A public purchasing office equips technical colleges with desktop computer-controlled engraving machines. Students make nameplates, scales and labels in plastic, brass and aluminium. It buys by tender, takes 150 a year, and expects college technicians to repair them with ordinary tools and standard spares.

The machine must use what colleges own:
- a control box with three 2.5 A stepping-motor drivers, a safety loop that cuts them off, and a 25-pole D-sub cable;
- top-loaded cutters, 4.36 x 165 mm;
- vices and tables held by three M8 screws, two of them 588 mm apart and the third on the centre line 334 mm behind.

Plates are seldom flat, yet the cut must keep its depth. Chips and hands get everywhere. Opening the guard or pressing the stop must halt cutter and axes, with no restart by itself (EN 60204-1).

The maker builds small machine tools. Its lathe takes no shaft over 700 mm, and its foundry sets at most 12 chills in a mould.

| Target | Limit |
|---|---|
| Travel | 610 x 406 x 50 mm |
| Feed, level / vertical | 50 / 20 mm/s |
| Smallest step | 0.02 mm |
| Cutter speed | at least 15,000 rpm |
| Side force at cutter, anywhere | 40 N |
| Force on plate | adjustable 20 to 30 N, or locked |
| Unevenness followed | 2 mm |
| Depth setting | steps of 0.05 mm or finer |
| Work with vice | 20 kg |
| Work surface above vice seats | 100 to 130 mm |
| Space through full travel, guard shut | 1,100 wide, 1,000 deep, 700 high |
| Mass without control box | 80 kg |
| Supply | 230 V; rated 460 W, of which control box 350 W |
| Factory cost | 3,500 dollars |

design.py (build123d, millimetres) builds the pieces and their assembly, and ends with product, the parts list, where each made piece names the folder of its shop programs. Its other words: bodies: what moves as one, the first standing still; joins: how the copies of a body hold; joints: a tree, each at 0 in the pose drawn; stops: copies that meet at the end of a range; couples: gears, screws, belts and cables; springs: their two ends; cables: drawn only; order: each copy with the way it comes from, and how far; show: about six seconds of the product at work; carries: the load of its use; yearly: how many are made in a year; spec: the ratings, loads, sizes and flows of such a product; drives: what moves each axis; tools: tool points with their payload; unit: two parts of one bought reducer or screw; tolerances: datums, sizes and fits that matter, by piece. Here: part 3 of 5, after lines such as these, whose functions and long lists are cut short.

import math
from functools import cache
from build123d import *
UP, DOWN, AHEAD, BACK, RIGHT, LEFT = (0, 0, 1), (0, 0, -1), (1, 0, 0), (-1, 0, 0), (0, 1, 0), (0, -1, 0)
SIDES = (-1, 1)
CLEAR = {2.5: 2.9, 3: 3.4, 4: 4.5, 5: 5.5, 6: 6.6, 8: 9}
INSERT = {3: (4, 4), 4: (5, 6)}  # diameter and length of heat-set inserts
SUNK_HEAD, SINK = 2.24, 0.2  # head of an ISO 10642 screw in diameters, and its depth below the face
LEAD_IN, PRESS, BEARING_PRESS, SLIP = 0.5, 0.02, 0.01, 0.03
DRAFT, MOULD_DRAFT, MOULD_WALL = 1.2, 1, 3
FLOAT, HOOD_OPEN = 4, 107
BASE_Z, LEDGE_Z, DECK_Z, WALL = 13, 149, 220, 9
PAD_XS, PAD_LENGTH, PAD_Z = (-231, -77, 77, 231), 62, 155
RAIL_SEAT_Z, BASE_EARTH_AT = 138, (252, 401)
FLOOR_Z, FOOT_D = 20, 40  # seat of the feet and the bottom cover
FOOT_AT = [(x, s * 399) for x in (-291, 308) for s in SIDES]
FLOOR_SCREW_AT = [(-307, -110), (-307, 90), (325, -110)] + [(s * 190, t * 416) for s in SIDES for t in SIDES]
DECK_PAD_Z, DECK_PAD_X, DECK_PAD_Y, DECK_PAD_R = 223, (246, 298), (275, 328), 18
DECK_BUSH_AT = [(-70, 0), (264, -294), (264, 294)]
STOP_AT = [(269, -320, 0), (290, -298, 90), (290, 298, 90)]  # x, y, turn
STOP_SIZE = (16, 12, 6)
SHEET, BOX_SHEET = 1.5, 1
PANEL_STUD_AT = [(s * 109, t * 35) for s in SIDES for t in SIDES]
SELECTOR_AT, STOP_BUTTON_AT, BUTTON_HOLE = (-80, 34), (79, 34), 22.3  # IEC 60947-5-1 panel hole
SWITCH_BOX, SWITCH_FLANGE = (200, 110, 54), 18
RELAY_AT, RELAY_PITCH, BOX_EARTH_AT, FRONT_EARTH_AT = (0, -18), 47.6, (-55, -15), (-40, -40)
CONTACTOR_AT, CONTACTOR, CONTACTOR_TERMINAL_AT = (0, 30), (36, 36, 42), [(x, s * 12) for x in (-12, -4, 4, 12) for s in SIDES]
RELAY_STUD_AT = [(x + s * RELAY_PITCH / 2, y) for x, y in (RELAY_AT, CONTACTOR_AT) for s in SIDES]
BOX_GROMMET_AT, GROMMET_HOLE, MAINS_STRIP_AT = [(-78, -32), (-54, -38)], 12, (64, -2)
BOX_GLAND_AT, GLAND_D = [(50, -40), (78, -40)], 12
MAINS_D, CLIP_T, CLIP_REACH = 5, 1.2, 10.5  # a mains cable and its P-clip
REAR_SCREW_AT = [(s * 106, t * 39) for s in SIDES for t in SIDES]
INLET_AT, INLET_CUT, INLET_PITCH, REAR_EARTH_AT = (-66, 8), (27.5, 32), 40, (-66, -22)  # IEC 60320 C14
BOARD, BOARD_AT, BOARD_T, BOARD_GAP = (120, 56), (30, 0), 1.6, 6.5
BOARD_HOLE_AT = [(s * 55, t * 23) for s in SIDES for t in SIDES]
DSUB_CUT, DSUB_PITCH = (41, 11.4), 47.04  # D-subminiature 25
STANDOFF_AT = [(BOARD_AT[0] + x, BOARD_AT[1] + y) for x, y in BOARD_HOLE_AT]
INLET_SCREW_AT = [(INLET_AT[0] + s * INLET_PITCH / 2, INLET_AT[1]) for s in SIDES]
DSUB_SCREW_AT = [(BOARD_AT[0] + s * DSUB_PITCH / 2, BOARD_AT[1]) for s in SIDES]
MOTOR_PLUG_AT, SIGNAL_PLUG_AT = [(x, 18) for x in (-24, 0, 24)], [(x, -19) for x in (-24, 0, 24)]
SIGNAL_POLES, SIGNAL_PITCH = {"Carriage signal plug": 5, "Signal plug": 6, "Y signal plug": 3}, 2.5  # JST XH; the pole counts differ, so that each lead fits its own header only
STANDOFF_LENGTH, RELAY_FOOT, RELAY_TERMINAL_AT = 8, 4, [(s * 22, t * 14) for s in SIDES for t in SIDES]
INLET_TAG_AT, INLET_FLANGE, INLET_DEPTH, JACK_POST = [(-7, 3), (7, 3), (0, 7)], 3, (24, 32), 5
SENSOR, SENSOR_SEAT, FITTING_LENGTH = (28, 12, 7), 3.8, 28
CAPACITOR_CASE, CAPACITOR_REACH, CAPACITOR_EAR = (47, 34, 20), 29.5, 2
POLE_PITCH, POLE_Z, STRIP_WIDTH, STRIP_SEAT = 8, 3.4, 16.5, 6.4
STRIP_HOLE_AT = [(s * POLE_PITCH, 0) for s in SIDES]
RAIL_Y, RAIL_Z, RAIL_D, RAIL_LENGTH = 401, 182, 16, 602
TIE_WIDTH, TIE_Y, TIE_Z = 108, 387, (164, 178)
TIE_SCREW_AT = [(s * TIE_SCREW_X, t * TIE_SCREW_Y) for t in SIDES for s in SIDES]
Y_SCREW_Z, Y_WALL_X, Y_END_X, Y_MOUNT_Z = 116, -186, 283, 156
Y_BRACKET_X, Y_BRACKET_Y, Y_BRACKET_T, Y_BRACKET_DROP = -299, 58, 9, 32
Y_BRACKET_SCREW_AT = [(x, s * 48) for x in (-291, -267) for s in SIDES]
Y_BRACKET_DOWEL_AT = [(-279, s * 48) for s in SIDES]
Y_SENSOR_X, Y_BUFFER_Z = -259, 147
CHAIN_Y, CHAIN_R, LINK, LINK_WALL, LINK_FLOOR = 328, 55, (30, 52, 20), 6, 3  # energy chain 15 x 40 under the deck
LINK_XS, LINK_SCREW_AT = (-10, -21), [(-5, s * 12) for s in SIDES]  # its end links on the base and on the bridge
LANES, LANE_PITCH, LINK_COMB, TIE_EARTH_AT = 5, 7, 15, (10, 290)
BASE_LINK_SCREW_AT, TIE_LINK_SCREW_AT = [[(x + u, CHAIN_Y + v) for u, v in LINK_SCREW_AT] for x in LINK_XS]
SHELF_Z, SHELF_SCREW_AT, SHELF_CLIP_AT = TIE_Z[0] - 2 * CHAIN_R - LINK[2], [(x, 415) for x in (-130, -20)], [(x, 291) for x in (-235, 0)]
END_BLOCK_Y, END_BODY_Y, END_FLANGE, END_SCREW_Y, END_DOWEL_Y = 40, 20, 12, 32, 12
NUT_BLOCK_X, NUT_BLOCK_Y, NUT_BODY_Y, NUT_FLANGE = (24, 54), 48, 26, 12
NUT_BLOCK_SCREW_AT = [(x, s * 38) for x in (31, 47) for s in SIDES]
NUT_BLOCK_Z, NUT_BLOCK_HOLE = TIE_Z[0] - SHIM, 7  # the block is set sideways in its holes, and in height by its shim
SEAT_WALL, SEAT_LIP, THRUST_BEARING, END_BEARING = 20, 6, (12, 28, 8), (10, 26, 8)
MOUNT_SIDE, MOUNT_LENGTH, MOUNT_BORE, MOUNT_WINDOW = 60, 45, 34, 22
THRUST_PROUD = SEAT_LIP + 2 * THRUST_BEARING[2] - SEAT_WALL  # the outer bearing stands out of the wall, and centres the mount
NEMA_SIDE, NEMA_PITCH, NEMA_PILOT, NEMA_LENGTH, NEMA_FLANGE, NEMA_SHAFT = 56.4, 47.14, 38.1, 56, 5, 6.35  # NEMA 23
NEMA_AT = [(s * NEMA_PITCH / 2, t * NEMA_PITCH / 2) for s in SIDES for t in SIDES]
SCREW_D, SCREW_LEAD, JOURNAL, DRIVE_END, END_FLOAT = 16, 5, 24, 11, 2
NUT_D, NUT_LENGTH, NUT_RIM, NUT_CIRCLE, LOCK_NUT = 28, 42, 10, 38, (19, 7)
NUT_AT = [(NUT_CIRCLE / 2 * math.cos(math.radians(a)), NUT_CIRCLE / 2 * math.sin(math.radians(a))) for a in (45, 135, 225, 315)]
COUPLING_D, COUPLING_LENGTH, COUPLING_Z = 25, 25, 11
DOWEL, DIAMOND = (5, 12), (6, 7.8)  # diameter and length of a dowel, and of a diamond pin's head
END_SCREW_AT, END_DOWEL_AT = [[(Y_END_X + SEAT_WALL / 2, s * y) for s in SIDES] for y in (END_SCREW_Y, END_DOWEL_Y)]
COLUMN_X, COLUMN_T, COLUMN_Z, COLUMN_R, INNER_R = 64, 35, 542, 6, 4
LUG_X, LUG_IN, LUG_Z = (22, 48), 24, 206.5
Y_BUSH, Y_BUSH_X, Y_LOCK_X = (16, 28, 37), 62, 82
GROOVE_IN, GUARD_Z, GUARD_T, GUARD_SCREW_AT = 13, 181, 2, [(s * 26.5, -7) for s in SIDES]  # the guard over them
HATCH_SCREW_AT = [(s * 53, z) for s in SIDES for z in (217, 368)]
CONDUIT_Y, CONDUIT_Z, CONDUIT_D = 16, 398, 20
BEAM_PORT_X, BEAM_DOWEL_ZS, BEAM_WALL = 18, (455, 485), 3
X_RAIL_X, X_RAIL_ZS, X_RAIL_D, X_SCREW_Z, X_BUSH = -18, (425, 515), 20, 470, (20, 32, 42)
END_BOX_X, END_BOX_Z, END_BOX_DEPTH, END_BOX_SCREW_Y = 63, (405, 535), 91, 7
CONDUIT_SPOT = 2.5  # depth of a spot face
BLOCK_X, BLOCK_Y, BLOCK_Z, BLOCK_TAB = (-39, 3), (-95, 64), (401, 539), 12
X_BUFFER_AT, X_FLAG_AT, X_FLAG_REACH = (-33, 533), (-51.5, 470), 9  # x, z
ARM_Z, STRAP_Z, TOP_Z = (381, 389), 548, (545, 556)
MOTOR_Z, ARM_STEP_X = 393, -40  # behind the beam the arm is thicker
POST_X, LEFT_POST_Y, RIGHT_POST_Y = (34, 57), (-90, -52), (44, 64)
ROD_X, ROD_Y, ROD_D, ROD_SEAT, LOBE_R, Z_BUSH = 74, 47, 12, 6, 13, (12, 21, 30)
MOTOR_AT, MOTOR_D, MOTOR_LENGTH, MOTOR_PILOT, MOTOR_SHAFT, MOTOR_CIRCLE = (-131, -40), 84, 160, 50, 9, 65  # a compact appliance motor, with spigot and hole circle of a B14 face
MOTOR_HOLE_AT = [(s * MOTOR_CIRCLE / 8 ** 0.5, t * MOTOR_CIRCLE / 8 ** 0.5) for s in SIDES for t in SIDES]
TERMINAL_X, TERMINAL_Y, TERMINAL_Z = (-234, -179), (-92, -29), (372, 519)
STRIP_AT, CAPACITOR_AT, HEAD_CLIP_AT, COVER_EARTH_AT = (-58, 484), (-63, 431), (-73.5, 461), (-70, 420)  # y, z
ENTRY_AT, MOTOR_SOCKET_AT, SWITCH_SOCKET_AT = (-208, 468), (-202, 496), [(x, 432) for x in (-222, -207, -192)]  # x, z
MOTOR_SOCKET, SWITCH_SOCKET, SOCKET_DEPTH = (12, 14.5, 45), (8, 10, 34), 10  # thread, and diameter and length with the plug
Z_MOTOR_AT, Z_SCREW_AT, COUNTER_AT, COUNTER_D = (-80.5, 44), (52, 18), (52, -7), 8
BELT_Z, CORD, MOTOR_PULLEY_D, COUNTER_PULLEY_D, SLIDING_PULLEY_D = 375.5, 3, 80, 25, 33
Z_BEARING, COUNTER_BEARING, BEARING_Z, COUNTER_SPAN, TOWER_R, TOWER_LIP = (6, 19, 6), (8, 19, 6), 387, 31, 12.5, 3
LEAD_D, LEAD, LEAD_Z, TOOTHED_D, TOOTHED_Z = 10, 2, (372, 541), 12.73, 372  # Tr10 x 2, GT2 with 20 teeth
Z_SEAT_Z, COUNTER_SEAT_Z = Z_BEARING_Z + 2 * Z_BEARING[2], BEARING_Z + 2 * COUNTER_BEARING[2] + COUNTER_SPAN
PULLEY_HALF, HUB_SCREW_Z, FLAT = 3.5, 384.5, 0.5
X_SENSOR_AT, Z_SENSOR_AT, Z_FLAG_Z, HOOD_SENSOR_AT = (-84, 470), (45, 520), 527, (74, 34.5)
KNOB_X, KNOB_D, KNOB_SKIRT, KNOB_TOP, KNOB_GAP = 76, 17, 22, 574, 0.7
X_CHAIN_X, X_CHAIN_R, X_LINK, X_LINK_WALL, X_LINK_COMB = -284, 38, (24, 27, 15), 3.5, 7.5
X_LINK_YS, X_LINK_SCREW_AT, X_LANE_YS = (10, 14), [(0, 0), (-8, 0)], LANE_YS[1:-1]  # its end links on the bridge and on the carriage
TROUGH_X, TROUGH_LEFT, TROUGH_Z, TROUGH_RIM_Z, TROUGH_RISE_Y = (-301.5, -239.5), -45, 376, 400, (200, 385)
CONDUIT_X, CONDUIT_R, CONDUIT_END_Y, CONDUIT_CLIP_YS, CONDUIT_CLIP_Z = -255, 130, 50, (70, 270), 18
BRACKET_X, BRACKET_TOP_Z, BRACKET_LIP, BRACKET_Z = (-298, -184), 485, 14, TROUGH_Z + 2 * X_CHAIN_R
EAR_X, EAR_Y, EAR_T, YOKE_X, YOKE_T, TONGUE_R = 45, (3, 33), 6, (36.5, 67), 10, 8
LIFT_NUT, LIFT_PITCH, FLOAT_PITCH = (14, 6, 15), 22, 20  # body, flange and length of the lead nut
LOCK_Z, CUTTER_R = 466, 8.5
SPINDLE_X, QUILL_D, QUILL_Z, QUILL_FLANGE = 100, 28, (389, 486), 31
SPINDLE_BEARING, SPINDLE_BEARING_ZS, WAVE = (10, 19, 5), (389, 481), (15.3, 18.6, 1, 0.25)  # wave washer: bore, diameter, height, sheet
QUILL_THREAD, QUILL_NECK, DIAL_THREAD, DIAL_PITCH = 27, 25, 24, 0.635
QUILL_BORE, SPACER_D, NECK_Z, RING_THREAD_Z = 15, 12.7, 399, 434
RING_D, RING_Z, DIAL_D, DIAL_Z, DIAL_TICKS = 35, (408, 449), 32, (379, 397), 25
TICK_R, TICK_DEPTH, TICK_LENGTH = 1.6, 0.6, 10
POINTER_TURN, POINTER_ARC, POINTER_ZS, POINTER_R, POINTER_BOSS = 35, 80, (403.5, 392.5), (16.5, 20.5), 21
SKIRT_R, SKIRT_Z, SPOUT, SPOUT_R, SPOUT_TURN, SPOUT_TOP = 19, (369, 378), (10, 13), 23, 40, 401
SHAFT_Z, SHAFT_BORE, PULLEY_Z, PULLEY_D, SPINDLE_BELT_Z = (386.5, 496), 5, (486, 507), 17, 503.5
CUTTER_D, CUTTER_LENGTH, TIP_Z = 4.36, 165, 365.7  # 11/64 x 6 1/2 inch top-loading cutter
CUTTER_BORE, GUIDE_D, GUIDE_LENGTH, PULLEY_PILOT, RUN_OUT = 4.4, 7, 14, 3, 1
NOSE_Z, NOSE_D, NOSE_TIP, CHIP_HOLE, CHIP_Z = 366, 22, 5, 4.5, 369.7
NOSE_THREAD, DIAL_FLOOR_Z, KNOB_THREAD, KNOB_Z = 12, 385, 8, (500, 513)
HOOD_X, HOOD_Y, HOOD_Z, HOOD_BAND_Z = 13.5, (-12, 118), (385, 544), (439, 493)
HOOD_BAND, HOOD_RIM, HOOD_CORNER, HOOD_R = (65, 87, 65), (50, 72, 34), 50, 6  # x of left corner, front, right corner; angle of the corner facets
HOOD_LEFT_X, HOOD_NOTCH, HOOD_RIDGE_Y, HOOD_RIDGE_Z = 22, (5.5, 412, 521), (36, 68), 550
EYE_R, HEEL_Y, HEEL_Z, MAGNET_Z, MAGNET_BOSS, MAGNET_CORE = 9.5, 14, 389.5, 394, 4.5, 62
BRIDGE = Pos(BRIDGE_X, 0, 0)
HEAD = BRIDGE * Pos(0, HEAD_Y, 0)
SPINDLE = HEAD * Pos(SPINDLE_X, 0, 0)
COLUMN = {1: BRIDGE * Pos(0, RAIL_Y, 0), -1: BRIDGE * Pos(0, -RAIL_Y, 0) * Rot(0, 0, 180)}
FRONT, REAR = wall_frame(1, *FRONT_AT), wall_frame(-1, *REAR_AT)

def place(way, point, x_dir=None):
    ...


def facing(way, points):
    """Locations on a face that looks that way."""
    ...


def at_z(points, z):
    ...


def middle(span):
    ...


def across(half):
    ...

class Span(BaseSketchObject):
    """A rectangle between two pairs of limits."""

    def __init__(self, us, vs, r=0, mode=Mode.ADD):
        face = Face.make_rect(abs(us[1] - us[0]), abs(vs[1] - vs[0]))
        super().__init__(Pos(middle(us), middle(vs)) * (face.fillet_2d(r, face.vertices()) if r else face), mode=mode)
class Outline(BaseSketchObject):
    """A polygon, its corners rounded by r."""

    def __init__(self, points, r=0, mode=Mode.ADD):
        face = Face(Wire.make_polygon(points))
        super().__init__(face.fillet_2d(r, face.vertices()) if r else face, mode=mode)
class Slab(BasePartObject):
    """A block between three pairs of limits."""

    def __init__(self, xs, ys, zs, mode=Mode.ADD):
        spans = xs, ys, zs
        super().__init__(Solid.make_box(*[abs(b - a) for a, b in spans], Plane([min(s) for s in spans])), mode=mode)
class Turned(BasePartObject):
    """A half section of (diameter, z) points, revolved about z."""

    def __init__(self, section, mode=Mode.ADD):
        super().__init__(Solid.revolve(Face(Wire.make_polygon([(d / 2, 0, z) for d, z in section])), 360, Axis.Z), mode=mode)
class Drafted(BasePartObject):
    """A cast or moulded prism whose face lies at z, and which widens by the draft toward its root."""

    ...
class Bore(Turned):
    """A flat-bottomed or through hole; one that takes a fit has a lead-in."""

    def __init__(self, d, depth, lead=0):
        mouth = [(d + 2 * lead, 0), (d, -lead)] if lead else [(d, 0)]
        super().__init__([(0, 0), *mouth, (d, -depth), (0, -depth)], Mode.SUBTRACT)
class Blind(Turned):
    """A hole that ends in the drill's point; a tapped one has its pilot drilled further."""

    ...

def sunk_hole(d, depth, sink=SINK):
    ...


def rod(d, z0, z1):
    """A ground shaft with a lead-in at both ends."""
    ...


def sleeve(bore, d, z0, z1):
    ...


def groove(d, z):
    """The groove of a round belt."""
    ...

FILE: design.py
def make_ring_nut():
    low, high = RING_Z
    with BuildPart() as ring:
        Turned([(QUILL_THREAD + 0.5, low), (RING_D - 3, low), (RING_D - 3, low + 6), (RING_D, low + 7), (RING_D, high - 5), (RING_D - 3, high - 4), (RING_D - 3, high), (QUILL_THREAD, high), (QUILL_THREAD, RING_THREAD_Z + 2), (QUILL_THREAD + 0.5, RING_THREAD_Z + 2)])
    return ring.part


def make_spindle_shaft():
    d, (low, high) = SPINDLE_BEARING[0], SHAFT_Z
    with BuildPart() as shaft:
        Turned([(SHAFT_BORE, low), (SPACER_D, low), (SPACER_D, QUILL_Z[0]), (d, QUILL_Z[0]), (d, high - LEAD_IN), (d - 2 * LEAD_IN, high), (SHAFT_BORE, high)])
        with facing(DOWN, [(0, 0, low)]):
            Blind(GUIDE_D, GUIDE_LENGTH + 1, GUIDE_D - 0.2, 1, 0.3)
    return shaft.part


def make_cutter_guide():
    """Centres the cutter in the shaft's lower end."""
    d, low, high = GUIDE_D - SLIP, SHAFT_Z[0], SHAFT_Z[0] + GUIDE_LENGTH
    with BuildPart() as guide:
        Turned([(CUTTER_BORE, low), (d, low), (d, high - 0.3), (d - 0.6, high), (CUTTER_BORE + 0.8, high), (CUTTER_BORE, high - 0.4)])
    return guide.part


def make_spindle_spacer():
    """A close slip fit on the ground shaft centres it.."""
    return sleeve(SPINDLE_BEARING[0] + 0.02, SPACER_D, QUILL_Z[0] + SPINDLE_BEARING[2], SPINDLE_BEARING_ZS[1])


def make_spindle_pulley():
    """Screws onto the shaft, centred on its ground seat, and clamps its bearings; the cutter's knob screws into its top."""
    low, high = PULLEY_Z
    d, room = SPINDLE_BEARING[0], SHAFT_Z[1] + 1
    with BuildPart() as pulley:
        Turned([(d, low + PULLEY_PILOT + RUN_OUT), (d + 0.02, low + PULLEY_PILOT + RUN_OUT), (d + 0.02, low), (SPACER_D, low), (SPACER_D, low + 1), (PULLEY_D + 6, low + 1), (PULLEY_D + 6, low + 6), (PULLEY_D + 2, low + 8), (PULLEY_D + 2, high), (KNOB_THREAD, high), (KNOB_THREAD, room + 1.5), (d + 0.4, room + 1.5), (d + 0.4, room - 1), (d, room - 1)])
        groove(PULLEY_D, SPINDLE_BELT_Z)
    return pulley.part


def make_cutter_knob():
    """Its left-hand thread tightens as the spindle cuts."""
    low, high = KNOB_Z
    seat, bore = PULLEY_Z[1], CUTTER_BORE
    with BuildPart() as knob:
        Turned([(bore, low), (KNOB_THREAD, low), (KNOB_THREAD, seat - 1.5), (KNOB_THREAD - 1.2, seat - 1.5), (KNOB_THREAD - 1.2, seat), (14, seat), (14, high), (bore, high)])
        with facing(AHEAD, [(7, 0, middle((seat, high)))]):
            Bore(3, 7)
    return knob.part

def make_depth_dial():
    low, high = DIAL_Z
    with BuildPart() as dial:
        Turned([(NOSE_THREAD, low), (DIAL_D - 2, low), (DIAL_D, low + 1), (DIAL_D, high), (DIAL_THREAD, high), (DIAL_THREAD, DIAL_FLOOR_Z + 2), (DIAL_THREAD + 0.6, DIAL_FLOOR_Z + 2), (DIAL_THREAD + 0.6, DIAL_FLOOR_Z), (NOSE_THREAD, DIAL_FLOOR_Z)])
        with BuildSketch(Plane.XY.offset(low)):
            with PolarLocations(DIAL_D / 2 + TICK_R - TICK_DEPTH, DIAL_TICKS, start_angle=180 / DIAL_TICKS):
                Circle(TICK_R)
        extrude(amount=TICK_LENGTH, mode=Mode.SUBTRACT)
    return dial.part


def make_nose():
    """Its tip rides on the work; the chips leave by the two windows just above it."""
    low, seat, top, bore = NOSE_Z, DIAL_Z[0], DIAL_FLOOR_Z - 0.5, 5
    with BuildPart() as nose:
        Turned([(2, low), (NOSE_TIP, low), (NOSE_D, low + (NOSE_D - NOSE_TIP) / 2), (NOSE_D, seat), (NOSE_THREAD - 1.4, seat), (NOSE_THREAD - 1.4, seat + 1.5), (NOSE_THREAD, seat + 1.5), (NOSE_THREAD, top),
                (bore, top), (bore, low + 1.5), (2, low + 0.6)])
        with facing(RIGHT, [(0, NOSE_D / 2, CHIP_Z)]):
            Bore(CHIP_HOLE, NOSE_D)
    return nose.part


def make_pointer():
    """Marks the dial's zero and carries the screw that locks it. Its skirt gathers the chips round the nose, and its spout takes an extractor's hose."""
    inner, outer = POINTER_R
    with BuildPart() as pointer:
        with BuildSketch(Plane.XZ):
            Span((inner, outer), (DIAL_Z[0] - 2, NECK_Z + 8.5), 1)
            Span((QUILL_NECK / 2, outer - 1), (NECK_Z + 0.5, NECK_Z + 8.5))
        revolve(axis=Axis.Z, revolution_arc=POINTER_ARC / 2)
        mirror(about=Plane.XZ)
        for s in SIDES:
            Slab((0, 2 * outer), (s * 6, s * outer), (POINTER_ZS[1] + 4, NECK_Z + 9), mode=Mode.SUBTRACT)
        with BuildSketch(Plane.XZ) as skirt:
            Span((inner, SKIRT_R), SKIRT_Z)
            fillet(skirt.vertices().group_by(Axis.Y)[0].sort_by(Axis.X)[-1], 2)
        revolve(axis=Axis.Z)
        with Locations(Rot(0, 0, SPOUT_TURN) * Pos(SPOUT_R, 0, SKIRT_Z[0])):
            bore, d, high, wall = *SPOUT, SPOUT_TOP - SKIRT_Z[0], (SPOUT[1] - SPOUT[0]) / 2
            Turned([(0, 0), (d - 2 * wall, 0), (d - 0.2, wall), (d - 0.2, high), (0, high)])
            Turned([(0, wall), (bore, wall), (bore, high), (0, high)], Mode.SUBTRACT)
            Slab((-d, 0), across(bore / 2 - 1), (wall, SKIRT_Z[1] - SKIRT_Z[0] - wall), mode=Mode.SUBTRACT)
        for z, d in zip(POINTER_ZS, (CLEAR[3], INSERT[3][0])):
            with BuildSketch(Plane.YZ.offset(inner + 0.5)):
                with Locations((0, z)):
                    Circle(3.8)
            extrude(amount=POINTER_BOSS - inner - 0.5)
            with facing(AHEAD, [(POINTER_BOSS, 0, z)]):
                Bore(d, POINTER_BOSS - QUILL_NECK / 2 + 1)
    return pointer.part


# ---------------------------------------------------------------- hood

def hood_corners(xs, z):
    """The hood's plan at one height, before its draft: left corner, front and right corner."""
    left, front, right = xs
    slope = math.tan(math.radians(HOOD_CORNER))
    y0, y1 = HOOD_Y[0] - 2, HOOD_Y[1] + 2
    left, right = left - 2 / slope, right - 2 / slope
    return at_z([(-30, y0), (left, y0), (front, y0 + (front - left) * slope), (front, y1 - (front - right) * slope), (right, y1), (-30, y1)], z)


@cache
def hood_form(wall):
    """The hood as one solid, drawn on past its hinge; with a wall, the room inside it."""
    low, high = HOOD_Z
    lean, slope = math.tan(math.radians(MOULD_DRAFT)), (HOOD_BAND[1] - HOOD_RIM[1]) / (high - HOOD_BAND_Z[1])
    with BuildPart() as body:
        ConvexPolyhedron([p for xs, z in zip((HOOD_RIM, HOOD_BAND, HOOD_BAND, HOOD_RIM), (low - 1, *HOOD_BAND_Z, high + 1)) for p in hood_corners(xs, z)], align=None)
        for (y, z), (v, w) in zip(((HOOD_Y[0], low), (HOOD_Y[1], low), (0, low), (0, high)), ((-1, 0), (1, 0), (0, -1), (0, 1))):
            split(bisect_by=Plane((HOOD_X, y, z), z_dir=(lean, v, w)), keep=Keep.BOTTOM)
        fillet([e for e in body.edges() if e.center().X > -29], HOOD_R)
        if wall:
            offset(amount=-wall)
        with BuildSketch(mode=Mode.PRIVATE) as heel:  # beside the hinge the lower wall steps up, and swings over the arm
            Span((-60, HEEL_Y + wall), (low - 30, HEEL_Z + wall - (HOOD_X + 40) * lean), 1 + wall)
        with Locations(Plane.YZ):
            Drafted(heel.sketch, -40, HOOD_BAND[1], Mode.SUBTRACT, MOULD_DRAFT)
    with BuildSketch() as crown:
        Span((HOOD_RIDGE_Y[0] + wall, HOOD_RIDGE_Y[1] - wall), (high - 8, HOOD_RIDGE_Z - wall))
    with BuildPart() as ridge:
        with Locations(Plane.YZ):
            Drafted(crown.sketch, HOOD_RIM[1] + 10, -20, angle=MOULD_DRAFT)
        split(bisect_by=Plane((HOOD_RIM[1] - 2, 0, high), z_dir=(1, 0, slope)).offset(-wall), keep=Keep.BOTTOM)
        fillet([e for e in ridge.edges() if e.center().Z > high - 7 and e.center().X > -19], 4.5 - wall)
        add(body.part)
    return ridge.part


def hood_front():
    """All that lies before the hood's rim. The hinge eyes are tongues of its upper and lower wall."""
    with BuildPart() as front:
        with BuildSketch():
            Span((HOOD_X, 200), across(200))
            Circle(EYE_R)
            Outline([(-1, 0.1 - EYE_R), (HOOD_X, HOOD_Y[0] - 1), (HOOD_X, EYE_R + 3), (-1, EYE_R - 0.1)])
        extrude(amount=HOOD_RIDGE_Z + 100)
    return front.part


@cache
def hood_moulding():
    (low, high), (notch, notch_low, notch_high) = HOOD_Z, HOOD_NOTCH
    with BuildSketch() as boss:  # holds the magnet
        with Locations((2 * ROD_Y, MAGNET_Z)):
            Circle(MAGNET_BOSS)
    with BuildPart() as holder:
        with Locations(Plane.YZ):
            Drafted(boss.sketch, ROD_D / 2 + 0.3, HOOD_RIM[1] + 10, angle=MOULD_DRAFT * 0.6)
        add(hood_form(1), mode=Mode.INTERSECT)
    with BuildPart() as core:  # ends at the wall
        with Locations(place(AHEAD, (ROD_D / 2, 2 * ROD_Y, MAGNET_Z))):
            Turned([(0, 0), (6.2, 0), (6.1, 3), (5.4, 3), (4.2, MAGNET_CORE), (0, MAGNET_CORE)])
        add(hood_form(MOULD_WALL), mode=Mode.INTERSECT)
    with BuildPart() as hood:
        add(hood_form(0))
        add(hood_form(MOULD_WALL), mode=Mode.SUBTRACT)
        add(hood_front(), mode=Mode.INTERSECT)
        for y, x, z0, z1 in ((HOOD_Y[0], HOOD_LEFT_X, HEEL_Z + 7, high - 5.5), (HOOD_Y[1], HOOD_X + notch, notch_low, notch_high)):
            with BuildSketch(Plane.XZ.offset(-y)):
                Outline([(x, z0), (x, z1), (x - 32, z1 + 1), (x - 32, z0 - 1)])
            extrude(amount=2 * MOULD_WALL, both=True, mode=Mode.SUBTRACT)
        with BuildSketch(Plane.XY.offset(low - 1)):  # way of the spindle
            Outline([(-20, ROD_Y - 34), (HOOD_RIM[1] - 14, ROD_Y - 32), (HOOD_RIM[1] - 14, ROD_Y + 34), (HOOD_RIM[2] + 2, 2 * ROD_Y + 11), (-20, 2 * ROD_Y + 13)], 14)
        extrude(amount=HEEL_Z + 9 - low, mode=Mode.SUBTRACT)
        add(holder.part)
        add(core.part, mode=Mode.SUBTRACT)
    return hood.part


def make_hood():
    with BuildPart() as hood:
        add(hood_moulding())
        with facing(UP, [(0, 0, TOP_Z[0])]):
            Bore(ROD_D + 0.3, TOP_Z[0] - ARM_Z[0])
    return hood.part

# ---------------------------------------------------------------- bought parts

def hexagon(flats, z0, z1, mode=Mode.ADD):
    corners = [(flats / 3 ** 0.5 * math.cos(k * math.pi / 3), flats / 3 ** 0.5 * math.sin(k * math.pi / 3), z0) for k in range(6)]
    add(Solid.extrude(Face(Wire.make_polygon(corners)), (0, 0, z1 - z0)), mode=mode)


@cache
def make_cap_screw(d, length):
    head, key = {2.5: (4.5, 2), 3: (5.5, 2.5), 4: (7, 3), 5: (8.5, 4), 6: (10, 5), 8: (13, 6)}[d]
    with BuildPart() as screw:
        Turned([(0, -length), (d, -length), (d, 0), (head, 0), (head, 0.9 * d), (head - 0.2 * d, d), (0, d)])
        hexagon(key, 0.45 * d, d, Mode.SUBTRACT)
    return screw.part


@cache
def make_button_screw(d, length):
    head, high, key = {3: (5.7, 1.65, 2), 4: (7.6, 2.2, 2.5)}[d]
    with BuildPart() as screw:
        with BuildSketch(Plane.XZ):
            with BuildLine():
                Polyline((0.45 * d, high), (0, high), (0, -length), (d / 2, -length), (d / 2, 0), (head / 2, 0), (head / 2, 0.3))
                RadiusArc((head / 2, 0.3), (0.45 * d, high), -d)
            make_face()
        revolve(axis=Axis.Z)
        hexagon(key, 0.4 * high, high, Mode.SUBTRACT)
    return screw.part


@cache
def make_sunk_screw(d, length):
    with BuildPart() as screw:
        Turned([(0, -length), (d, -length), (d, (1 - SUNK_HEAD) * d / 2), (SUNK_HEAD * d, 0), (0, 0)])
        hexagon((d + 1) / 2, -0.37 * d, 0, Mode.SUBTRACT)
    return screw.part


def make_thumb_screw():
    with BuildPart() as screw:
        Turned([(0, -6), (3, -6), (3, 0), (11.4, 0), (12, 0.3), (12, 2.2), (11.4, 2.5), (0, 2.5)])
        with PolarLocations(6, 34):
            Box(0.6, 0.6, 6, rotation=(0, 0, 45), mode=Mode.SUBTRACT)
    return screw.part


@cache
def make_set_screw(d, length):
    with BuildPart() as screw:
        Turned([(0, -length), (0.76 * d, -length), (d, 0.12 * d - length), (d, 0), (0, 0)])
        hexagon(d / 2, -0.39 * length, 0, Mode.SUBTRACT)
    return screw.part


@cache
def make_nut(d, size=None):
    flats, high = size or {2.5: (5, 2), 3: (5.5, 2.4), 4: (7, 3.2), 5: (8, 4.7), 6: (10, 6), 8: (10, 3), 12: (18, 5)}[d]
    with BuildPart() as nut:
        hexagon(flats, 0, high)
        Turned([(d, 0), (flats, 0), (1.2 * flats, 0.06 * flats), (1.2 * flats, high - 0.06 * flats), (flats, high), (d, high)], Mode.INTERSECT)
    return nut.part


@cache
def make_pin(d, length):
    """A dowel, clinch stud or disc magnet."""
    with BuildPart() as pin:
        Turned([(0, 0), (d - 0.4, 0), (d, 0.2), (d, length - 0.2), (d - 0.4, length), (0, length)])
    return pin.part


def make_diamond_pin():
    """The second pin of a pair: its head bears only across the line between the two, and keeps it captive in its blind hole."""
    (d, high), shank, low = DIAMOND, DOWEL[0], -DOWEL[1] / 2
    with BuildPart() as pin:
        Turned([(0, low), (shank - 0.4, low), (shank, low + 0.2), (shank, 0), (d, 0), (d, high - 0.8), (d - 0.6, high), (0, high)])
        with BuildSketch():
            Circle(d)
            Outline([(0.6 * d, 0), (0, 0.45 * d), (-0.6 * d, 0), (0, -0.45 * d)], mode=Mode.SUBTRACT)
        extrude(amount=high, mode=Mode.SUBTRACT)
    return pin.part


def make_insert(d):
    return sleeve(d, INSERT[d][0], -INSERT[d][1], 0)


def make_washer(bore, d, t):
    """A plain washer, a shim, or a wave washer pressed flat."""
    return sleeve(bore, d, 0, t)


def make_wave_washer():
    bore, d, high, sheet = WAVE
    wave, turns = (high - sheet) / 2, [math.radians(a) for a in range(0, 360, 10)]
    rims = [Edge.make_spline([(r * math.cos(a), r * math.sin(a), wave + wave * math.cos(3 * a)) for a in turns], periodic=True) for r in (bore / 2, d / 2)]
    with BuildPart() as washer:
        extrude(Face.make_surface_from_curves(*rims), sheet, dir=UP)
    return washer.part


def make_board_standoff():
    return sleeve(3, 4.2, 0, STANDOFF_LENGTH)


def make_jack_post():
    with BuildPart() as post:
        hexagon(5, 0, JACK_POST)
        Turned([(0, 0), (3, 0), (3, -6), (0, -6)])
        with facing(UP, [(0, 0, JACK_POST)]):
            Bore(2.85, JACK_POST - 1)  # 4-40 UNC, for the screws of the control cable's plug
    return post.part


def make_hex_standoff(length, stud):
    with BuildPart() as standoff:
        hexagon(7, 0, length)
        with facing(UP, [(0, 0, length)]):
            Bore(4, min(9, length - 2))
        if stud:
            Turned([(0, 0), (4, 0), (4, -stud), (0, -stud)])
        else:
            with facing(DOWN, [(0, 0, 0)]):
                Bore(4, 9)
    return standoff.part


def make_shoulder_screw():
    with BuildPart() as screw:
        Turned([(0, -7), (3, -7), (3, 0), (4, 0), (4, EAR_T + FLOAT), (7, EAR_T + FLOAT), (7, EAR_T + FLOAT + 3), (0, EAR_T + FLOAT + 3)])
        hexagon(2, EAR_T + FLOAT + 1, EAR_T + FLOAT + 3, Mode.SUBTRACT)
    return screw.part


@cache
def make_inner_ring(size):
    return sleeve(size[0], size[0] + 0.32 * (size[1] - size[0]), 0, size[2])


@cache
def make_outer_ring(size):
    d, outside, width = size
    shield, land = d + 0.32 * (outside - d) + 0.1, outside - 0.3 * (outside - d)
    with BuildPart() as ring:
        Turned([(shield, 0.3), (land, 0.3), (land, 0), (outside, 0), (outside, width), (land, width), (land, width - 0.3), (shield, width - 0.3)])
    return ring.part


def make_circlip(groove):
    """DIN 471, sprung into its groove."""
    r = groove / 2
    with BuildPart() as clip:
        with BuildSketch():
            Circle(r + 1.8)
            Span((-4.2, 4.2), (-r - 3.2, 0), 1.4)
            Circle(r, mode=Mode.SUBTRACT)
            Span((-1.2, 1.2), (-r - 4, 0), mode=Mode.SUBTRACT)
        extrude(amount=1)
    return clip.part


@cache
def make_ball_bush(size, opening=0):
    d, outside, length = size
    with BuildPart() as bush:
        Turned([(d + 0.04, 1), (d + 3, 1), (d + 3, 0), (outside - 1, 0), (outside, 0.5), (outside, length - 0.5), (outside - 1, length), (d + 3, length), (d + 3, length - 1), (d + 0.04, length - 1)])
        if opening:
            with BuildSketch():
                Outline([(0, 0), *[(outside, y) for y in across(outside * math.tan(math.radians(opening / 2)))]])
            extrude(amount=length, mode=Mode.SUBTRACT)
    return bush.part


def make_ball_screw(thread):
    shoulder = SEAT_LIP - SEAT_WALL
    end, journal, small = shoulder - thread, THRUST_BEARING[0], END_BEARING[0]
    clip = end - END_BEARING[2]
    with BuildPart() as screw:
        Turned([(0, clip - 3), (small, clip - 3), (small, clip - 1.1), (9.6, clip - 1.1), (9.6, clip), (small, clip), (small, end), (SCREW_D - 2, end), (SCREW_D, end + 1), (SCREW_D, shoulder), (journal, shoulder),
                (journal, shoulder + JOURNAL), (small, shoulder + JOURNAL), (small, shoulder + JOURNAL + DRIVE_END), (0, shoulder + JOURNAL + DRIVE_END)])
    return screw.part


def make_ball_nut():
    with BuildPart() as nut:
        Turned([(SCREW_D + 0.4, NUT_RIM - NUT_LENGTH), (NUT_D, NUT_RIM - NUT_LENGTH), (NUT_D, 0), (48, 0), (48, NUT_RIM), (SCREW_D + 0.4, NUT_RIM)])
        Box(40, 50, 2 * NUT_LENGTH, mode=Mode.INTERSECT)
        with facing(UP, at_z(NUT_AT, NUT_RIM)):
            Bore(CLEAR[5], NUT_RIM)
    return nut.part


def make_coupling():
    half = COUPLING_LENGTH / 2
    with BuildPart() as coupling:
        Turned([(END_BEARING[0], 0), (COUPLING_D, 0), (COUPLING_D, COUPLING_LENGTH), (NEMA_SHAFT, COUPLING_LENGTH), (NEMA_SHAFT, half), (END_BEARING[0], half)])
        for z, turn in ((8, 0), (11, 180), (14, 0), (17, 180)):
            with Locations(Rot(0, 0, turn)):
                Slab((-4, half), across(half), (z - 0.3, z + 0.3), mode=Mode.SUBTRACT)
        for zs in ((0, 8), (17, COUPLING_LENGTH)):
            Slab((0, half), across(0.5), zs, mode=Mode.SUBTRACT)
            with Locations(place(RIGHT, (8, 0, middle(zs)))):
                Cylinder(1.5, 16)
                with Locations((0, 0, 7.5)):
                    Cylinder(2.75, 3)
    return coupling.part


@cache
def make_stepper(length):
    with BuildPart() as motor:
        with BuildSketch():
            RectangleRounded(NEMA_SIDE, NEMA_SIDE, 4)
        extrude(amount=-length)
        with BuildSketch(Plane.XY.offset(-NEMA_FLANGE)):
            with Locations([(1.2 * x, 1.2 * y) for x, y in NEMA_AT]):
                RectangleRounded(19.2, 19.2, 4.8)
        extrude(amount=-length, mode=Mode.SUBTRACT)
        Turned([(0, 0), (NEMA_PILOT, 0), (NEMA_PILOT, 1.6), (0, 1.6)])
        with facing(UP, at_z(NEMA_AT, 0)):
            Bore(5.1, NEMA_FLANGE)
        with facing(UP, [(0, 0, 1.6)]):
            Bore(NEMA_SHAFT + 0.1, length - 3)
    return motor.part


def flatted(d, z0, z1, flat_from):
    with BuildPart() as shaft:
        rod(d, z0, z1)
        Slab((d / 2 - FLAT, d), across(d), (flat_from, z1), mode=Mode.SUBTRACT)
    return shaft.part


def make_stepper_shaft(length):
    return flatted(NEMA_SHAFT, 5 - length, 21, 6)


def make_spindle_motor():
    """Its upper end holds the brake and the fan."""
    with BuildPart() as motor:
        Turned([(0, 2.5), (MOTOR_PILOT, 2.5), (MOTOR_PILOT, 0), (MOTOR_D, 0), (MOTOR_D, -14), (MOTOR_D - 3, -14), (MOTOR_D - 3, -120), (MOTOR_D, -120), (MOTOR_D, 6 - MOTOR_LENGTH), (MOTOR_D - 12, -MOTOR_LENGTH), (0, -MOTOR_LENGTH)])
        with facing(UP, at_z(MOTOR_HOLE_AT, 0)):
            Bore(5, 10)
        with facing(UP, [(0, 0, 2.5)]):
            Bore(MOTOR_SHAFT + 0.1, MOTOR_LENGTH - 5)
        with Locations((0, 0, -MOTOR_LENGTH)):
            with PolarLocations(22, 12):
                Box(20, 4, 6, mode=Mode.SUBTRACT)
    return motor.part


def make_spindle_motor_shaft():
    return flatted(MOTOR_SHAFT, 8 - MOTOR_LENGTH, 20, 5)


def make_lead_screw():
    d = Z_BEARING[0]
    with BuildPart() as screw:
        Turned([(0, LEAD_Z[0]), (d, LEAD_Z[0]), (d, Z_SEAT_Z), (LEAD_D, Z_SEAT_Z), (LEAD_D, LEAD_Z[1] - 1), (LEAD_D - 2, LEAD_Z[1]), (0, LEAD_Z[1])])
        Slab((d / 2 - FLAT, d), across(d), (HUB_SCREW_Z - 2.5, HUB_SCREW_Z + 2.5), mode=Mode.SUBTRACT)
    return screw.part


def make_lead_nut():
    d, flange, length = LIFT_NUT
    with BuildPart() as nut:
        with BuildSketch():
            SlotOverall(LIFT_PITCH + 8, d + 1)
        extrude(amount=-flange)
        Turned([(0, 0), (d, 0), (d, length - flange), (0, length - flange)])
        with facing(DOWN, [(0, 0, -flange)]):
            Bore(LEAD_D + 0.1, length)
        with facing(UP, [(x, 0, 0) for x in across(LIFT_PITCH / 2)]):
            Bore(3, flange)
    return nut.part


def make_toothed_pulley(bore):
    tips = TOOTHED_D - 0.51
    with BuildPart() as pulley:
        Turned([(bore, 0), (16, 0), (16, 1), (tips, 1), (tips, 8.4), (16, 8.4), (16, 16), (bore, 16)])
        with facing(AHEAD, [(8, 0, HUB_SCREW_Z - TOOTHED_Z)]):
            Bore(3, 8)
    return pulley.part


def belt_path(a, ra, b, rb, z):
    """The line of an open belt round two wheels."""
    a, b = Vector(*a, z), Vector(*b, z)
    way = (b - a).normalized()
    sides = [way.rotate(Axis.Z, s * math.degrees(math.acos((ra - rb) / (b - a).length))) for s in SIDES]
    with BuildLine() as path:
        Line(a + sides[0] * ra, b + sides[0] * rb)
        ThreePointArc(b + sides[0] * rb, b + way * rb, b + sides[1] * rb)
        Line(b + sides[1] * rb, a + sides[1] * ra)
        ThreePointArc(a + sides[1] * ra, a - way * ra, a + sides[0] * ra)
    return path.wire()


def make_timing_belt():
    with BuildPart() as belt:
        for r, mode in ((TOOTHED_D / 2 + 0.38, Mode.ADD), (TOOTHED_D / 2 - 0.25, Mode.SUBTRACT)):
            extrude(Face(belt_path(Z_MOTOR_AT, r, Z_SCREW_AT, r, TOOTHED_Z + 1.7)), 6, dir=UP, mode=mode)
    return belt.part


def make_round_belt(a, da, b, db, z):
    path = belt_path(a, da / 2, b, db / 2, z)
    with BuildPart() as belt:
        with BuildSketch(Plane(path @ 0, z_dir=path % 0)):
            Circle(CORD / 2 - 0.01)
        sweep(path=path)
    return belt.part


def make_cutter():
    with BuildPart() as cutter:
        Turned([(0, 0), (0.3, 0), (CUTTER_D, 4.5), (CUTTER_D, CUTTER_LENGTH), (0, CUTTER_LENGTH)])
        Slab((-CUTTER_D, 0), across(CUTTER_D), (0, 7), mode=Mode.SUBTRACT)
    return cutter.part


@cache
def make_buffer(d, high, stud, length):
    """A rubber foot or buffer on a stud."""
    with BuildPart() as buffer:
        Turned([(0, -length), (stud, -length), (stud, 0), (d, 0), (d, high - 1), (d - 2, high), (0, high)])
    return buffer.part


def make_switch():
    """A home switch senses through its top at the +x end; its target slides by about 1 mm above. The hood's reed switch has the same case."""
    with BuildPart() as switch:
        Box(*SENSOR, align=(Align.CENTER, Align.CENTER, Align.MIN))
        with facing(UP, [(0, 0, SENSOR[2])]):
            Bore(6, SENSOR[2] - SENSOR_SEAT)
            Bore(3.2, SENSOR[2])
    return switch.part


def make_button_body(collar):
    """Collar and threaded barrel of a 22 mm panel button."""
    with BuildPart() as body:
        Turned([(0, -13), (22, -13), (22, 0), (29.5, 0), (29.5, collar - 1), (27.5, collar), (16.2, collar), (16.2, -8), (0, -8)])
    return body.part


def make_contact_block():
    with BuildPart() as block:
        Turned([(22, -SHEET), (28, -SHEET), (28, -17), (0, -17), (0, -14), (22, -14)])
        Slab(across(10), across(15), (-17, -45))
    return block.part


def make_stop_head():
    with BuildPart() as head:
        Turned([(0, -4), (16, -4), (16, 9), (29, 9), (30, 10), (30, 14), (27, 16), (0, 17)])
    return head.part


def make_selector_knob():
    with BuildPart() as knob:
        Turned([(0, -8), (16, -8), (16, 9.2), (26, 9.2), (25, 22), (23, 24), (0, 24)])
        for s in SIDES:
            Slab((s * 5, s * 15), across(15), (17, 25), mode=Mode.SUBTRACT)
    return knob.part


def make_relay():
    with BuildPart() as relay:
        Slab(across(30), across(22.5), (0, 23))
        for x in across(RELAY_PITCH / 2):
            Slab((x - 7, x + 7), across(6), (RELAY_FOOT, 23), mode=Mode.SUBTRACT)
            with facing(UP, [(x, 0, RELAY_FOOT)]):
                Bore(CLEAR[4], RELAY_FOOT)
        with facing(UP, at_z(RELAY_TERMINAL_AT, 23)):
            Bore(8, 3)
    return relay.part


def make_contactor():
    width, length, high = CONTACTOR
    with BuildPart() as contactor:
        Slab(across(width / 2), across(length / 2), (0, high))
        with BuildSketch():
            SlotCenterToCenter(RELAY_PITCH, 12)
        extrude(amount=RELAY_FOOT)
        with facing(UP, [(x, 0, RELAY_FOOT) for x in across(RELAY_PITCH / 2)]):
            Bore(CLEAR[4], RELAY_FOOT)
        with facing(UP, at_z(CONTACTOR_TERMINAL_AT, high)):
            Bore(6, 3)
    return contactor.part


def make_inlet():
    with BuildPart() as inlet:
        with BuildSketch():
            RectangleRounded(31, 36, 2)
            SlotCenterToCenter(INLET_PITCH, 10)
            make_hull()
        extrude(amount=INLET_FLANGE)
        with facing(UP, [(x, 0, INLET_FLANGE) for x in across(INLET_PITCH / 2)]):
            sunk_hole(3, INLET_FLANGE, 0)
        with BuildSketch():
            RectangleRounded(INLET_CUT[0] - 0.5, INLET_CUT[1] - 0.5, 2)
        extrude(amount=-INLET_DEPTH[0])
        with BuildSketch(Plane.XY.offset(INLET_FLANGE)):  # IEC 60320 C14
            Outline([(-12, -3), (12, -3), (12, 8), (7, 13), (-7, 13), (-12, 8)])
            with Locations(INLET_TAG_AT):
                Rectangle(2, 4, mode=Mode.SUBTRACT)
        extrude(amount=-16, mode=Mode.SUBTRACT)
        Slab(across(11), (-14, -6), (INLET_FLANGE - 0.5, INLET_FLANGE), mode=Mode.SUBTRACT)  # fuse drawer
        for x, y in INLET_TAG_AT:
            Slab((x - 0.4, x + 0.4), (y - 2.4, y + 2.4), [-z for z in INLET_DEPTH])
    return inlet.part


def make_dsub_socket():
    """D-subminiature 25, from the board to the panel and through it."""
    with BuildPart() as socket:
        with BuildSketch():
            RectangleRounded(53, 12.5, 1)
        extrude(amount=BOARD_GAP)
        with BuildSketch(Plane.XY.offset(BOARD_GAP)):
            Outline([(-19.5, 3.9), (-18.1, -3.9), (18.1, -3.9), (19.5, 3.9)], 2)
        extrude(amount=6)
        with facing(UP, [(2.77 * (k / 2 - 6), 1.42 * (-1) ** k, BOARD_GAP + 6) for k in range(25)]):
            Bore(1.1, 4)
        with facing(UP, [(x, 0, BOARD_GAP) for x in across(DSUB_PITCH / 2)]):
            Bore(3, BOARD_GAP - 0.5)
    return socket.part


def make_plug(width, depth, high):
    """A keyed header with its plug."""
    with BuildPart() as plug:
        Slab(across(width / 2), across(depth / 2), (0, high))
        Slab(across(width / 4), (depth / 2, depth / 2 + 1), (high / 3, high))
    return plug.part


def make_signal_plug(poles):
    """JST XH."""
    return make_plug((poles - 1) * SIGNAL_PITCH + 4.9, 5.8, 10)


def make_grommet(panel, hole=GROMMET_HOLE):
    bore, d = hole - 4, hole + 3
    with BuildPart() as grommet:
        Turned([(bore, 1.5), (d, 1.5), (d, 0), (hole, 0), (hole, -panel), (d, -panel), (d, -panel - 1.5), (bore, -panel - 1.5)])
    return grommet.part


def make_gland():
    with BuildPart() as gland:
        Turned([(0, -8), (GLAND_D, -8), (GLAND_D, 8), (15, 8), (15, 17), (11, 21), (0, 21)])
        hexagon(15, 0, 5)
        with facing(UP, [(0, 0, 21)]):
            Bore(MAINS_D + 0.2, 29)
    return gland.part


def make_panel_socket(size):
    """A keyed round socket with its plug screwed on."""
    thread_d, d, length = size
    with BuildPart() as socket:
        Turned([(0, -SOCKET_DEPTH), (thread_d, -SOCKET_DEPTH), (thread_d, 5), (d, 5), (d, 0.75 * length), (d / 2, length), (0, length)])
        hexagon(thread_d + 3, 0, 3)
    return socket.part


def make_p_clip():
    r = MAINS_D / 2
    with BuildPart() as clip:
        with BuildSketch(Plane.XZ):
            Span((-CLIP_REACH, 5), (0, 2 * CLIP_T))
            with Locations((-CLIP_REACH, r + CLIP_T)):
                Circle(r + CLIP_T)
                Circle(r, mode=Mode.SUBTRACT)
        extrude(amount=5, both=True)
        with facing(DOWN, [(0, 0, 0)]):
            Bore(4.4, 2 * CLIP_T)
    return clip.part


def make_chain_link(size, wall, comb, lane_ys, screw_at, d):
    """An end link of an energy chain, which leaves it toward -x; the cables are tied to the comb at its other end."""
    length, width, high = size
    with BuildPart() as link:
        Slab(across(length / 2), across(width / 2), (0, high))
        Slab(across(length / 2), across(width / 2 - wall), (LINK_FLOOR, high), mode=Mode.SUBTRACT)
        with Locations([(0, y + LANE_PITCH / 2, 0) for y in lane_ys[:-1]]):
            Slab((length / 2 - 8, length / 2), across(0.8), (0, comb))
        with facing(DOWN, at_z(screw_at, 0)):
            Bore(CLEAR[d], LINK_FLOOR)
    return link.part


def make_conduit_clip():
    """The conduit snaps in from above; the foot has a threaded insert."""
    r = CONDUIT_D / 2
    with BuildPart() as clip:
        with BuildSketch(Plane.XZ):
            Span(across(8), (0, r))
            with Locations((0, CONDUIT_CLIP_Z)):
                Circle(r + 2.5)
                Circle(r, mode=Mode.SUBTRACT)
            Span(across(r - 2), (CONDUIT_CLIP_Z, CONDUIT_CLIP_Z + CONDUIT_D), mode=Mode.SUBTRACT)
        extrude(amount=7, both=True)
        with facing(DOWN, [(0, 0, 0)]):
            Bore(4, r)
    return clip.part


def make_conduit_fitting():
    with BuildPart() as fitting:
        Turned([(15, -9), (CONDUIT_D, -9), (CONDUIT_D, 0), (23, 0), (23, 6), (27, 6), (27, FITTING_LENGTH - 2), (24, FITTING_LENGTH), (CONDUIT_D + 0.6, FITTING_LENGTH), (CONDUIT_D + 0.6, 8), (15, 8)])
        hexagon(24, 0, 6)
        with facing(UP, [(0, 0, 8)]):
            Bore(15, 17)
    return fitting.part


def make_capacitor():
    """A potted case with flying leads, about the hole of its ear."""
    length, width, t = CAPACITOR_CASE
    with BuildPart() as capacitor:
        with BuildSketch():
            with Locations((-CAPACITOR_REACH, 0)):
                RectangleRounded(length, width, 2)
        extrude(amount=t)
        with BuildSketch():
            Span((-10, 5), across(5), 2)
            Circle(2.15, mode=Mode.SUBTRACT)
        extrude(amount=CAPACITOR_EAR)
    return capacitor.part


def pole_x(k, poles):
    return (k - (poles - 1) / 2) * POLE_PITCH


def make_terminal_strip(poles):
    upright = (Align.CENTER, Align.CENTER, Align.MIN)
    with BuildPart() as strip:
        Box(poles * POLE_PITCH - 3, 5, 2.5, align=upright)
        with GridLocations(POLE_PITCH, 0, poles, 1):
            Box(POLE_PITCH - 1, STRIP_WIDTH, STRIP_SEAT, align=upright)
        with GridLocations(POLE_PITCH, 8.4, poles, 2):
            Cylinder(3, 13, align=upright)
        with facing(RIGHT, [(pole_x(k, poles), STRIP_WIDTH / 2, POLE_Z) for k in range(poles)]):
            Bore(2.8, STRIP_WIDTH)
        with facing(UP, at_z(STRIP_HOLE_AT, STRIP_SEAT)):
            Bore(2.7, STRIP_SEAT)
    return strip.part


# ---------------------------------------------------------------- where the copies stand

def on(frame, way, points, x_dir=None):
    return [frame * place(way, p, x_dir) for p in points]


def along(frames, *zs):
    return [frame * Pos(0, 0, z) for frame in frames for z in zs]


WORLD = Pos(0, 0, 0)
COLUMNS = [COLUMN[s] for s in SIDES]
DRIVES = [place(BACK, (Y_WALL_X - SEAT_WALL, 0, Y_SCREW_Z), RIGHT), BRIDGE * place(RIGHT, (X_RAIL_X, RAIL_Y + SEAT_WALL, X_SCREW_Z), AHEAD)]
THREADS = [Y_END_X - Y_WALL_X + 2 * SEAT_LIP + END_FLOAT, 2 * (RAIL_Y + SEAT_LIP) + END_FLOAT]
FAR_ENDS = [frame * Pos(0, 0, SEAT_LIP - SEAT_WALL - thread - END_BEARING[2]) for frame, thread in zip(DRIVES, THREADS)]
BALL_NUTS = [BRIDGE * place(AHEAD, (NUT_BLOCK_X[1], 0, Y_SCREW_Z), UP), HEAD * place(RIGHT, (X_RAIL_X, BLOCK_Y[1], X_SCREW_Z), AHEAD)]
STEPPERS = [frame * place(DOWN, (0, 0, MOUNT_LENGTH), AHEAD) for frame in DRIVES] + [HEAD * place(DOWN, (*Z_MOTOR_AT, MOTOR_Z), RIGHT)]
MOTOR = HEAD * place(DOWN, (*MOTOR_AT, MOTOR_Z), BACK)
Z_SCREW, COUNTER, KNOB = HEAD * Pos(Z_SCREW_AT), HEAD * Pos(COUNTER_AT), HEAD * Pos(KNOB_X, 0)
Z_PULLEYS = [HEAD * Pos(*Z_MOTOR_AT, TOOTHED_Z) * Rot(0, 0, 90), Z_SCREW * Pos(0, 0, TOOTHED_Z)]
HOME_SWITCHES = [place(UP, (Y_SENSOR_X, 0, Y_MOUNT_Z), AHEAD), HEAD * place(BACK, (BLOCK_X[0], *X_SENSOR_AT), LEFT), HEAD * place(LEFT, (Z_SENSOR_AT[0], RIGHT_POST_Y[0], Z_SENSOR_AT[1]), UP)]
HOOD_SWITCH = HEAD * place(UP, (*HOOD_SENSOR_AT, ARM_Z[1]), AHEAD)
X_FLAG = COLUMN[-1] * place(LEFT, (-X_FLAG_AT[0], 0, X_FLAG_AT[1]), UP)
FRONT_LOCK = SPINDLE * place((1, -1, 0), (0, 0, LOCK_Z))
SWITCH_BAY = FRONT * Pos(0, 0, -WALL)
BAY_FLOOR = SWITCH_BAY * Pos(0, 0, BOX_SHEET - SWITCH_BOX[2])
RELAY, SPINDLE_CONTACTOR = BAY_FLOOR * Pos(RELAY_AT), BAY_FLOOR * Pos(CONTACTOR_AT)
MAINS_STRIP = BAY_FLOOR * Pos(MAINS_STRIP_AT)

CHAIN_ENDS = [Pos(LINK_XS[0], CHAIN_Y, SHELF_Z), BRIDGE * place(DOWN, (LINK_XS[1], CHAIN_Y, TIE_Z[0]), AHEAD)]
X_CHAIN_ENDS = [frame * place(UP, (X_CHAIN_X, y, z), LEFT) for frame, y, z in zip((BRIDGE, HEAD), X_LINK_YS, (TROUGH_Z, BRACKET_Z))]
STOP_BUTTON, SELECTOR = FRONT * Pos(*STOP_BUTTON_AT, SHEET), FRONT * Pos(*SELECTOR_AT, SHEET)
INLET = REAR * Pos(*INLET_AT, SHEET)
BOARD_FRAME = REAR * place(DOWN, (*BOARD_AT, -BOARD_GAP), AHEAD)
FITTING = COLUMN[1] * place(BACK, (CONDUIT_SPOT - COLUMN_X, CONDUIT_Y, CONDUIT_Z))
ENTRY = HEAD * place(RIGHT, (ENTRY_AT[0], TERMINAL_Y[1] + SHEET, ENTRY_AT[1]))
MOUNT_SIDES = [COLUMN[1] * place((s, 0, 0), (X_RAIL_X + s * MOUNT_SIDE / 2, COLUMN_T + END_BOX_SCREW_Y, X_SCREW_Z)) for s in SIDES]
TERMINAL_WALL = TERMINAL_X[1] - SHEET
STRIP = HEAD * place(BACK, (TERMINAL_WALL, *STRIP_AT), UP)
CAPACITOR = HEAD * place(BACK, (TERMINAL_WALL, *CAPACITOR_AT), UP)
COVER_EARTH = HEAD * place(AHEAD, (TERMINAL_X[0], *COVER_EARTH_AT))
SOCKETS = on(HEAD, RIGHT, [(x, TERMINAL_Y[1], z) for x, z in [MOTOR_SOCKET_AT] + SWITCH_SOCKET_AT], UP)
CLIPS = on(WORLD, UP, at_z(SHELF_CLIP_AT, SHELF_Z), RIGHT) + on(HEAD, BACK, [(TERMINAL_WALL, *HEAD_CLIP_AT)], RIGHT)

AT = {
    "Deck bush": on(WORLD, UP, at_z(DECK_BUSH_AT, DECK_PAD_Z)),
    "Table stop": [Pos(x, y, DECK_PAD_Z) * Rot(0, 0, turn) for x, y, turn in STOP_AT],
    "Table stop screw": on(WORLD, UP, at_z(STOP_AT, DECK_PAD_Z + STOP_SIZE[2])),
    "Foot": on(WORLD, DOWN, at_z(FOOT_AT, FLOOR_Z)),
    "Bottom cover screw": on(WORLD, DOWN, at_z(FLOOR_SCREW_AT, FLOOR_Z - BOX_SHEET)),
    "Shelf screw": on(WORLD, DOWN, at_z(SHELF_SCREW_AT, SHELF_Z - SHEET)),
    "Shelf nut": on(WORLD, DOWN, at_z(BASE_LINK_SCREW_AT + SHELF_CLIP_AT, SHELF_Z - SHEET)),
    "Chain end link": CHAIN_ENDS,
    "Chain link screw": [p for frame in CHAIN_ENDS for p in on(frame, UP, at_z(LINK_SCREW_AT, LINK_FLOOR))],
    "Cable clip": CLIPS,
    "Shelf clip screw": along(CLIPS[:2], 2 * CLIP_T),
    "Guard screw": on(COLUMN[1], UP, at_z(GUARD_SCREW_AT, LUG_Z + GUARD_T)),
    "Frame earth screw": on(WORLD, DOWN, [(*BASE_EARTH_AT, RAIL_SEAT_Z)]) + on(BRIDGE, DOWN, [(*TIE_EARTH_AT, TIE_Z[0])]),
    "Panel stud": on(FRONT, DOWN, at_z(PANEL_STUD_AT, SHEET)),
    "Panel nut": on(SWITCH_BAY, DOWN, at_z(PANEL_STUD_AT, -BOX_SHEET)),
    "Relay stud": on(BAY_FLOOR, UP, at_z(RELAY_STUD_AT, -BOX_SHEET)),
    "Relay nut": on(BAY_FLOOR, UP, at_z(RELAY_STUD_AT, RELAY_FOOT)),
    "Earth stud": on(BAY_FLOOR, UP, [(*BOX_EARTH_AT, -BOX_SHEET)]) + on(REAR, DOWN, [(*REAR_EARTH_AT, SHEET)]) + on(FRONT, DOWN, [(*FRONT_EARTH_AT, SHEET)]) + [COVER_EARTH],
    "Earth nut": on(BAY_FLOOR, UP, [(*BOX_EARTH_AT, 0)]) + on(REAR, DOWN, [(*REAR_EARTH_AT, 0)]) + on(FRONT, DOWN, [(*FRONT_EARTH_AT, 0)]) + along([COVER_EARTH], SHEET),
    "Switch box grommet": on(BAY_FLOOR, UP, at_z(BOX_GROMMET_AT, 0)),
    "Mains gland": on(BAY_FLOOR, DOWN, at_z(BOX_GLAND_AT, -BOX_SHEET)),
    "Gland nut": on(BAY_FLOOR, UP, at_z(BOX_GLAND_AT, 0)),
    "Mains strip screw": on(MAINS_STRIP, UP, at_z(STRIP_HOLE_AT, STRIP_SEAT)),
    "Mains strip nut": on(MAINS_STRIP, DOWN, at_z(STRIP_HOLE_AT, -BOX_SHEET)),
    "Rear panel screw": on(REAR, UP, at_z(REAR_SCREW_AT, SHEET)),
    "Inlet screw": on(REAR, UP, at_z(INLET_SCREW_AT, SHEET + INLET_FLANGE)),
    "Inlet nut": on(REAR, DOWN, at_z(INLET_SCREW_AT, 0)),
    "Board standoff": on(REAR, DOWN, at_z(STANDOFF_AT, SHEET)),
    "Board screw": on(BOARD_FRAME, UP, at_z(BOARD_HOLE_AT, BOARD_T)),
    "Jack post": on(REAR, UP, at_z(DSUB_SCREW_AT, SHEET)),
    "Motor plug": on(BOARD_FRAME, UP, at_z(MOTOR_PLUG_AT, BOARD_T), AHEAD),
    **{name: on(BOARD_FRAME, UP, [(*at, BOARD_T)], AHEAD) for name, at in zip(SIGNAL_POLES, SIGNAL_PLUG_AT)},
    "Rail support": [Pos(0, y, PAD_Z) for y in across(RAIL_Y)],
    "Y rail": on(WORLD, AHEAD, [(0, y, RAIL_Z) for y in across(RAIL_Y)], DOWN),
    "Rail screw": on(WORLD, DOWN, [(x, y, RAIL_SEAT_Z) for y in across(RAIL_Y) for x in PAD_XS]),
    "Short buffer": on(WORLD, AHEAD, [(Y_WALL_X, 0, Y_BUFFER_Z)]) + on(COLUMN[-1], LEFT, [(-X_BUFFER_AT[0], 0, X_BUFFER_AT[1])]),
    "Long buffer": on(WORLD, BACK, [(Y_END_X, 0, Y_BUFFER_Z)]) + on(COLUMN[1], LEFT, [(X_BUFFER_AT[0], 0, X_BUFFER_AT[1])]),
    "Y bracket screw": on(WORLD, DOWN, at_z(Y_BRACKET_SCREW_AT, Y_MOUNT_Z - Y_BRACKET_T)),
    "End block screw": on(WORLD, DOWN, at_z(END_SCREW_AT, Y_MOUNT_Z - END_FLANGE)),
    "Y dowel": on(WORLD, UP, at_z(Y_BRACKET_DOWEL_AT[:1] + END_DOWEL_AT, Y_MOUNT_Z - DOWEL[1] / 2)),
    "Nut block washer": on(BRIDGE, DOWN, at_z(NUT_BLOCK_SCREW_AT, NUT_BLOCK_Z - NUT_FLANGE)),
    "Nut block screw": on(BRIDGE, DOWN, at_z(NUT_BLOCK_SCREW_AT, NUT_BLOCK_Z - NUT_FLANGE - 1)),
    "Tie screw": on(BRIDGE, UP, at_z(TIE_SCREW_AT, LUG_Z)),
    "Ball nut screw": [p for frame in BALL_NUTS for p in on(frame, UP, at_z(NUT_AT, NUT_RIM))],
    "Thrust bearing inner ring": along(DRIVES, SEAT_LIP - SEAT_WALL, SEAT_LIP - SEAT_WALL + THRUST_BEARING[2]),
    "End bearing inner ring": FAR_ENDS,
    "Circlip": along(FAR_ENDS, -1),
    "Bearing nut": along(DRIVES, SEAT_LIP - SEAT_WALL + 2 * THRUST_BEARING[2]),
    "Thrust shim": along(DRIVES, THRUST_PROUD),
    "Motor mount": DRIVES,
    "Coupling": along(DRIVES, COUPLING_Z),
    "Stepper motor": STEPPERS[:2],
    "Mount screw": [p for frame in DRIVES for p in on(frame, UP, at_z(NEMA_AT, MOUNT_LENGTH + NEMA_FLANGE))],
    "Home switch": HOME_SWITCHES,
    "Home switch screw": along(HOME_SWITCHES, SENSOR_SEAT),
    "Y ball bush": [frame * place((s, 0, 0), (s * Y_BUSH_X, 0, RAIL_Z), DOWN) for frame in COLUMNS for s in SIDES],
    "Y bush screw": [p for frame in COLUMNS for p in on(frame, RIGHT, [(x, Y_BUSH[1] / 2 + 16, RAIL_Z) for x in across(Y_LOCK_X)])],
    "Column cover": [frame * place(LEFT, (0, SHEET, 0), AHEAD) for frame in COLUMNS],
    "Column cover screw": [p for frame in COLUMNS for p in on(frame, LEFT, [(x, 0, z) for x, z in HATCH_SCREW_AT])],
    "Beam dowel": [BRIDGE * place((0, s, 0), (BEAM_PORT_X, s * (RAIL_Y - DOWEL[1] / 2), BEAM_DOWEL_ZS[0])) for s in SIDES],
    "Diamond pin": [BRIDGE * place((0, -s, 0), (BEAM_PORT_X, s * RAIL_Y, BEAM_DOWEL_ZS[1]), AHEAD) for s in SIDES] + on(WORLD, UP, at_z(Y_BRACKET_DOWEL_AT[1:], Y_MOUNT_Z), AHEAD),
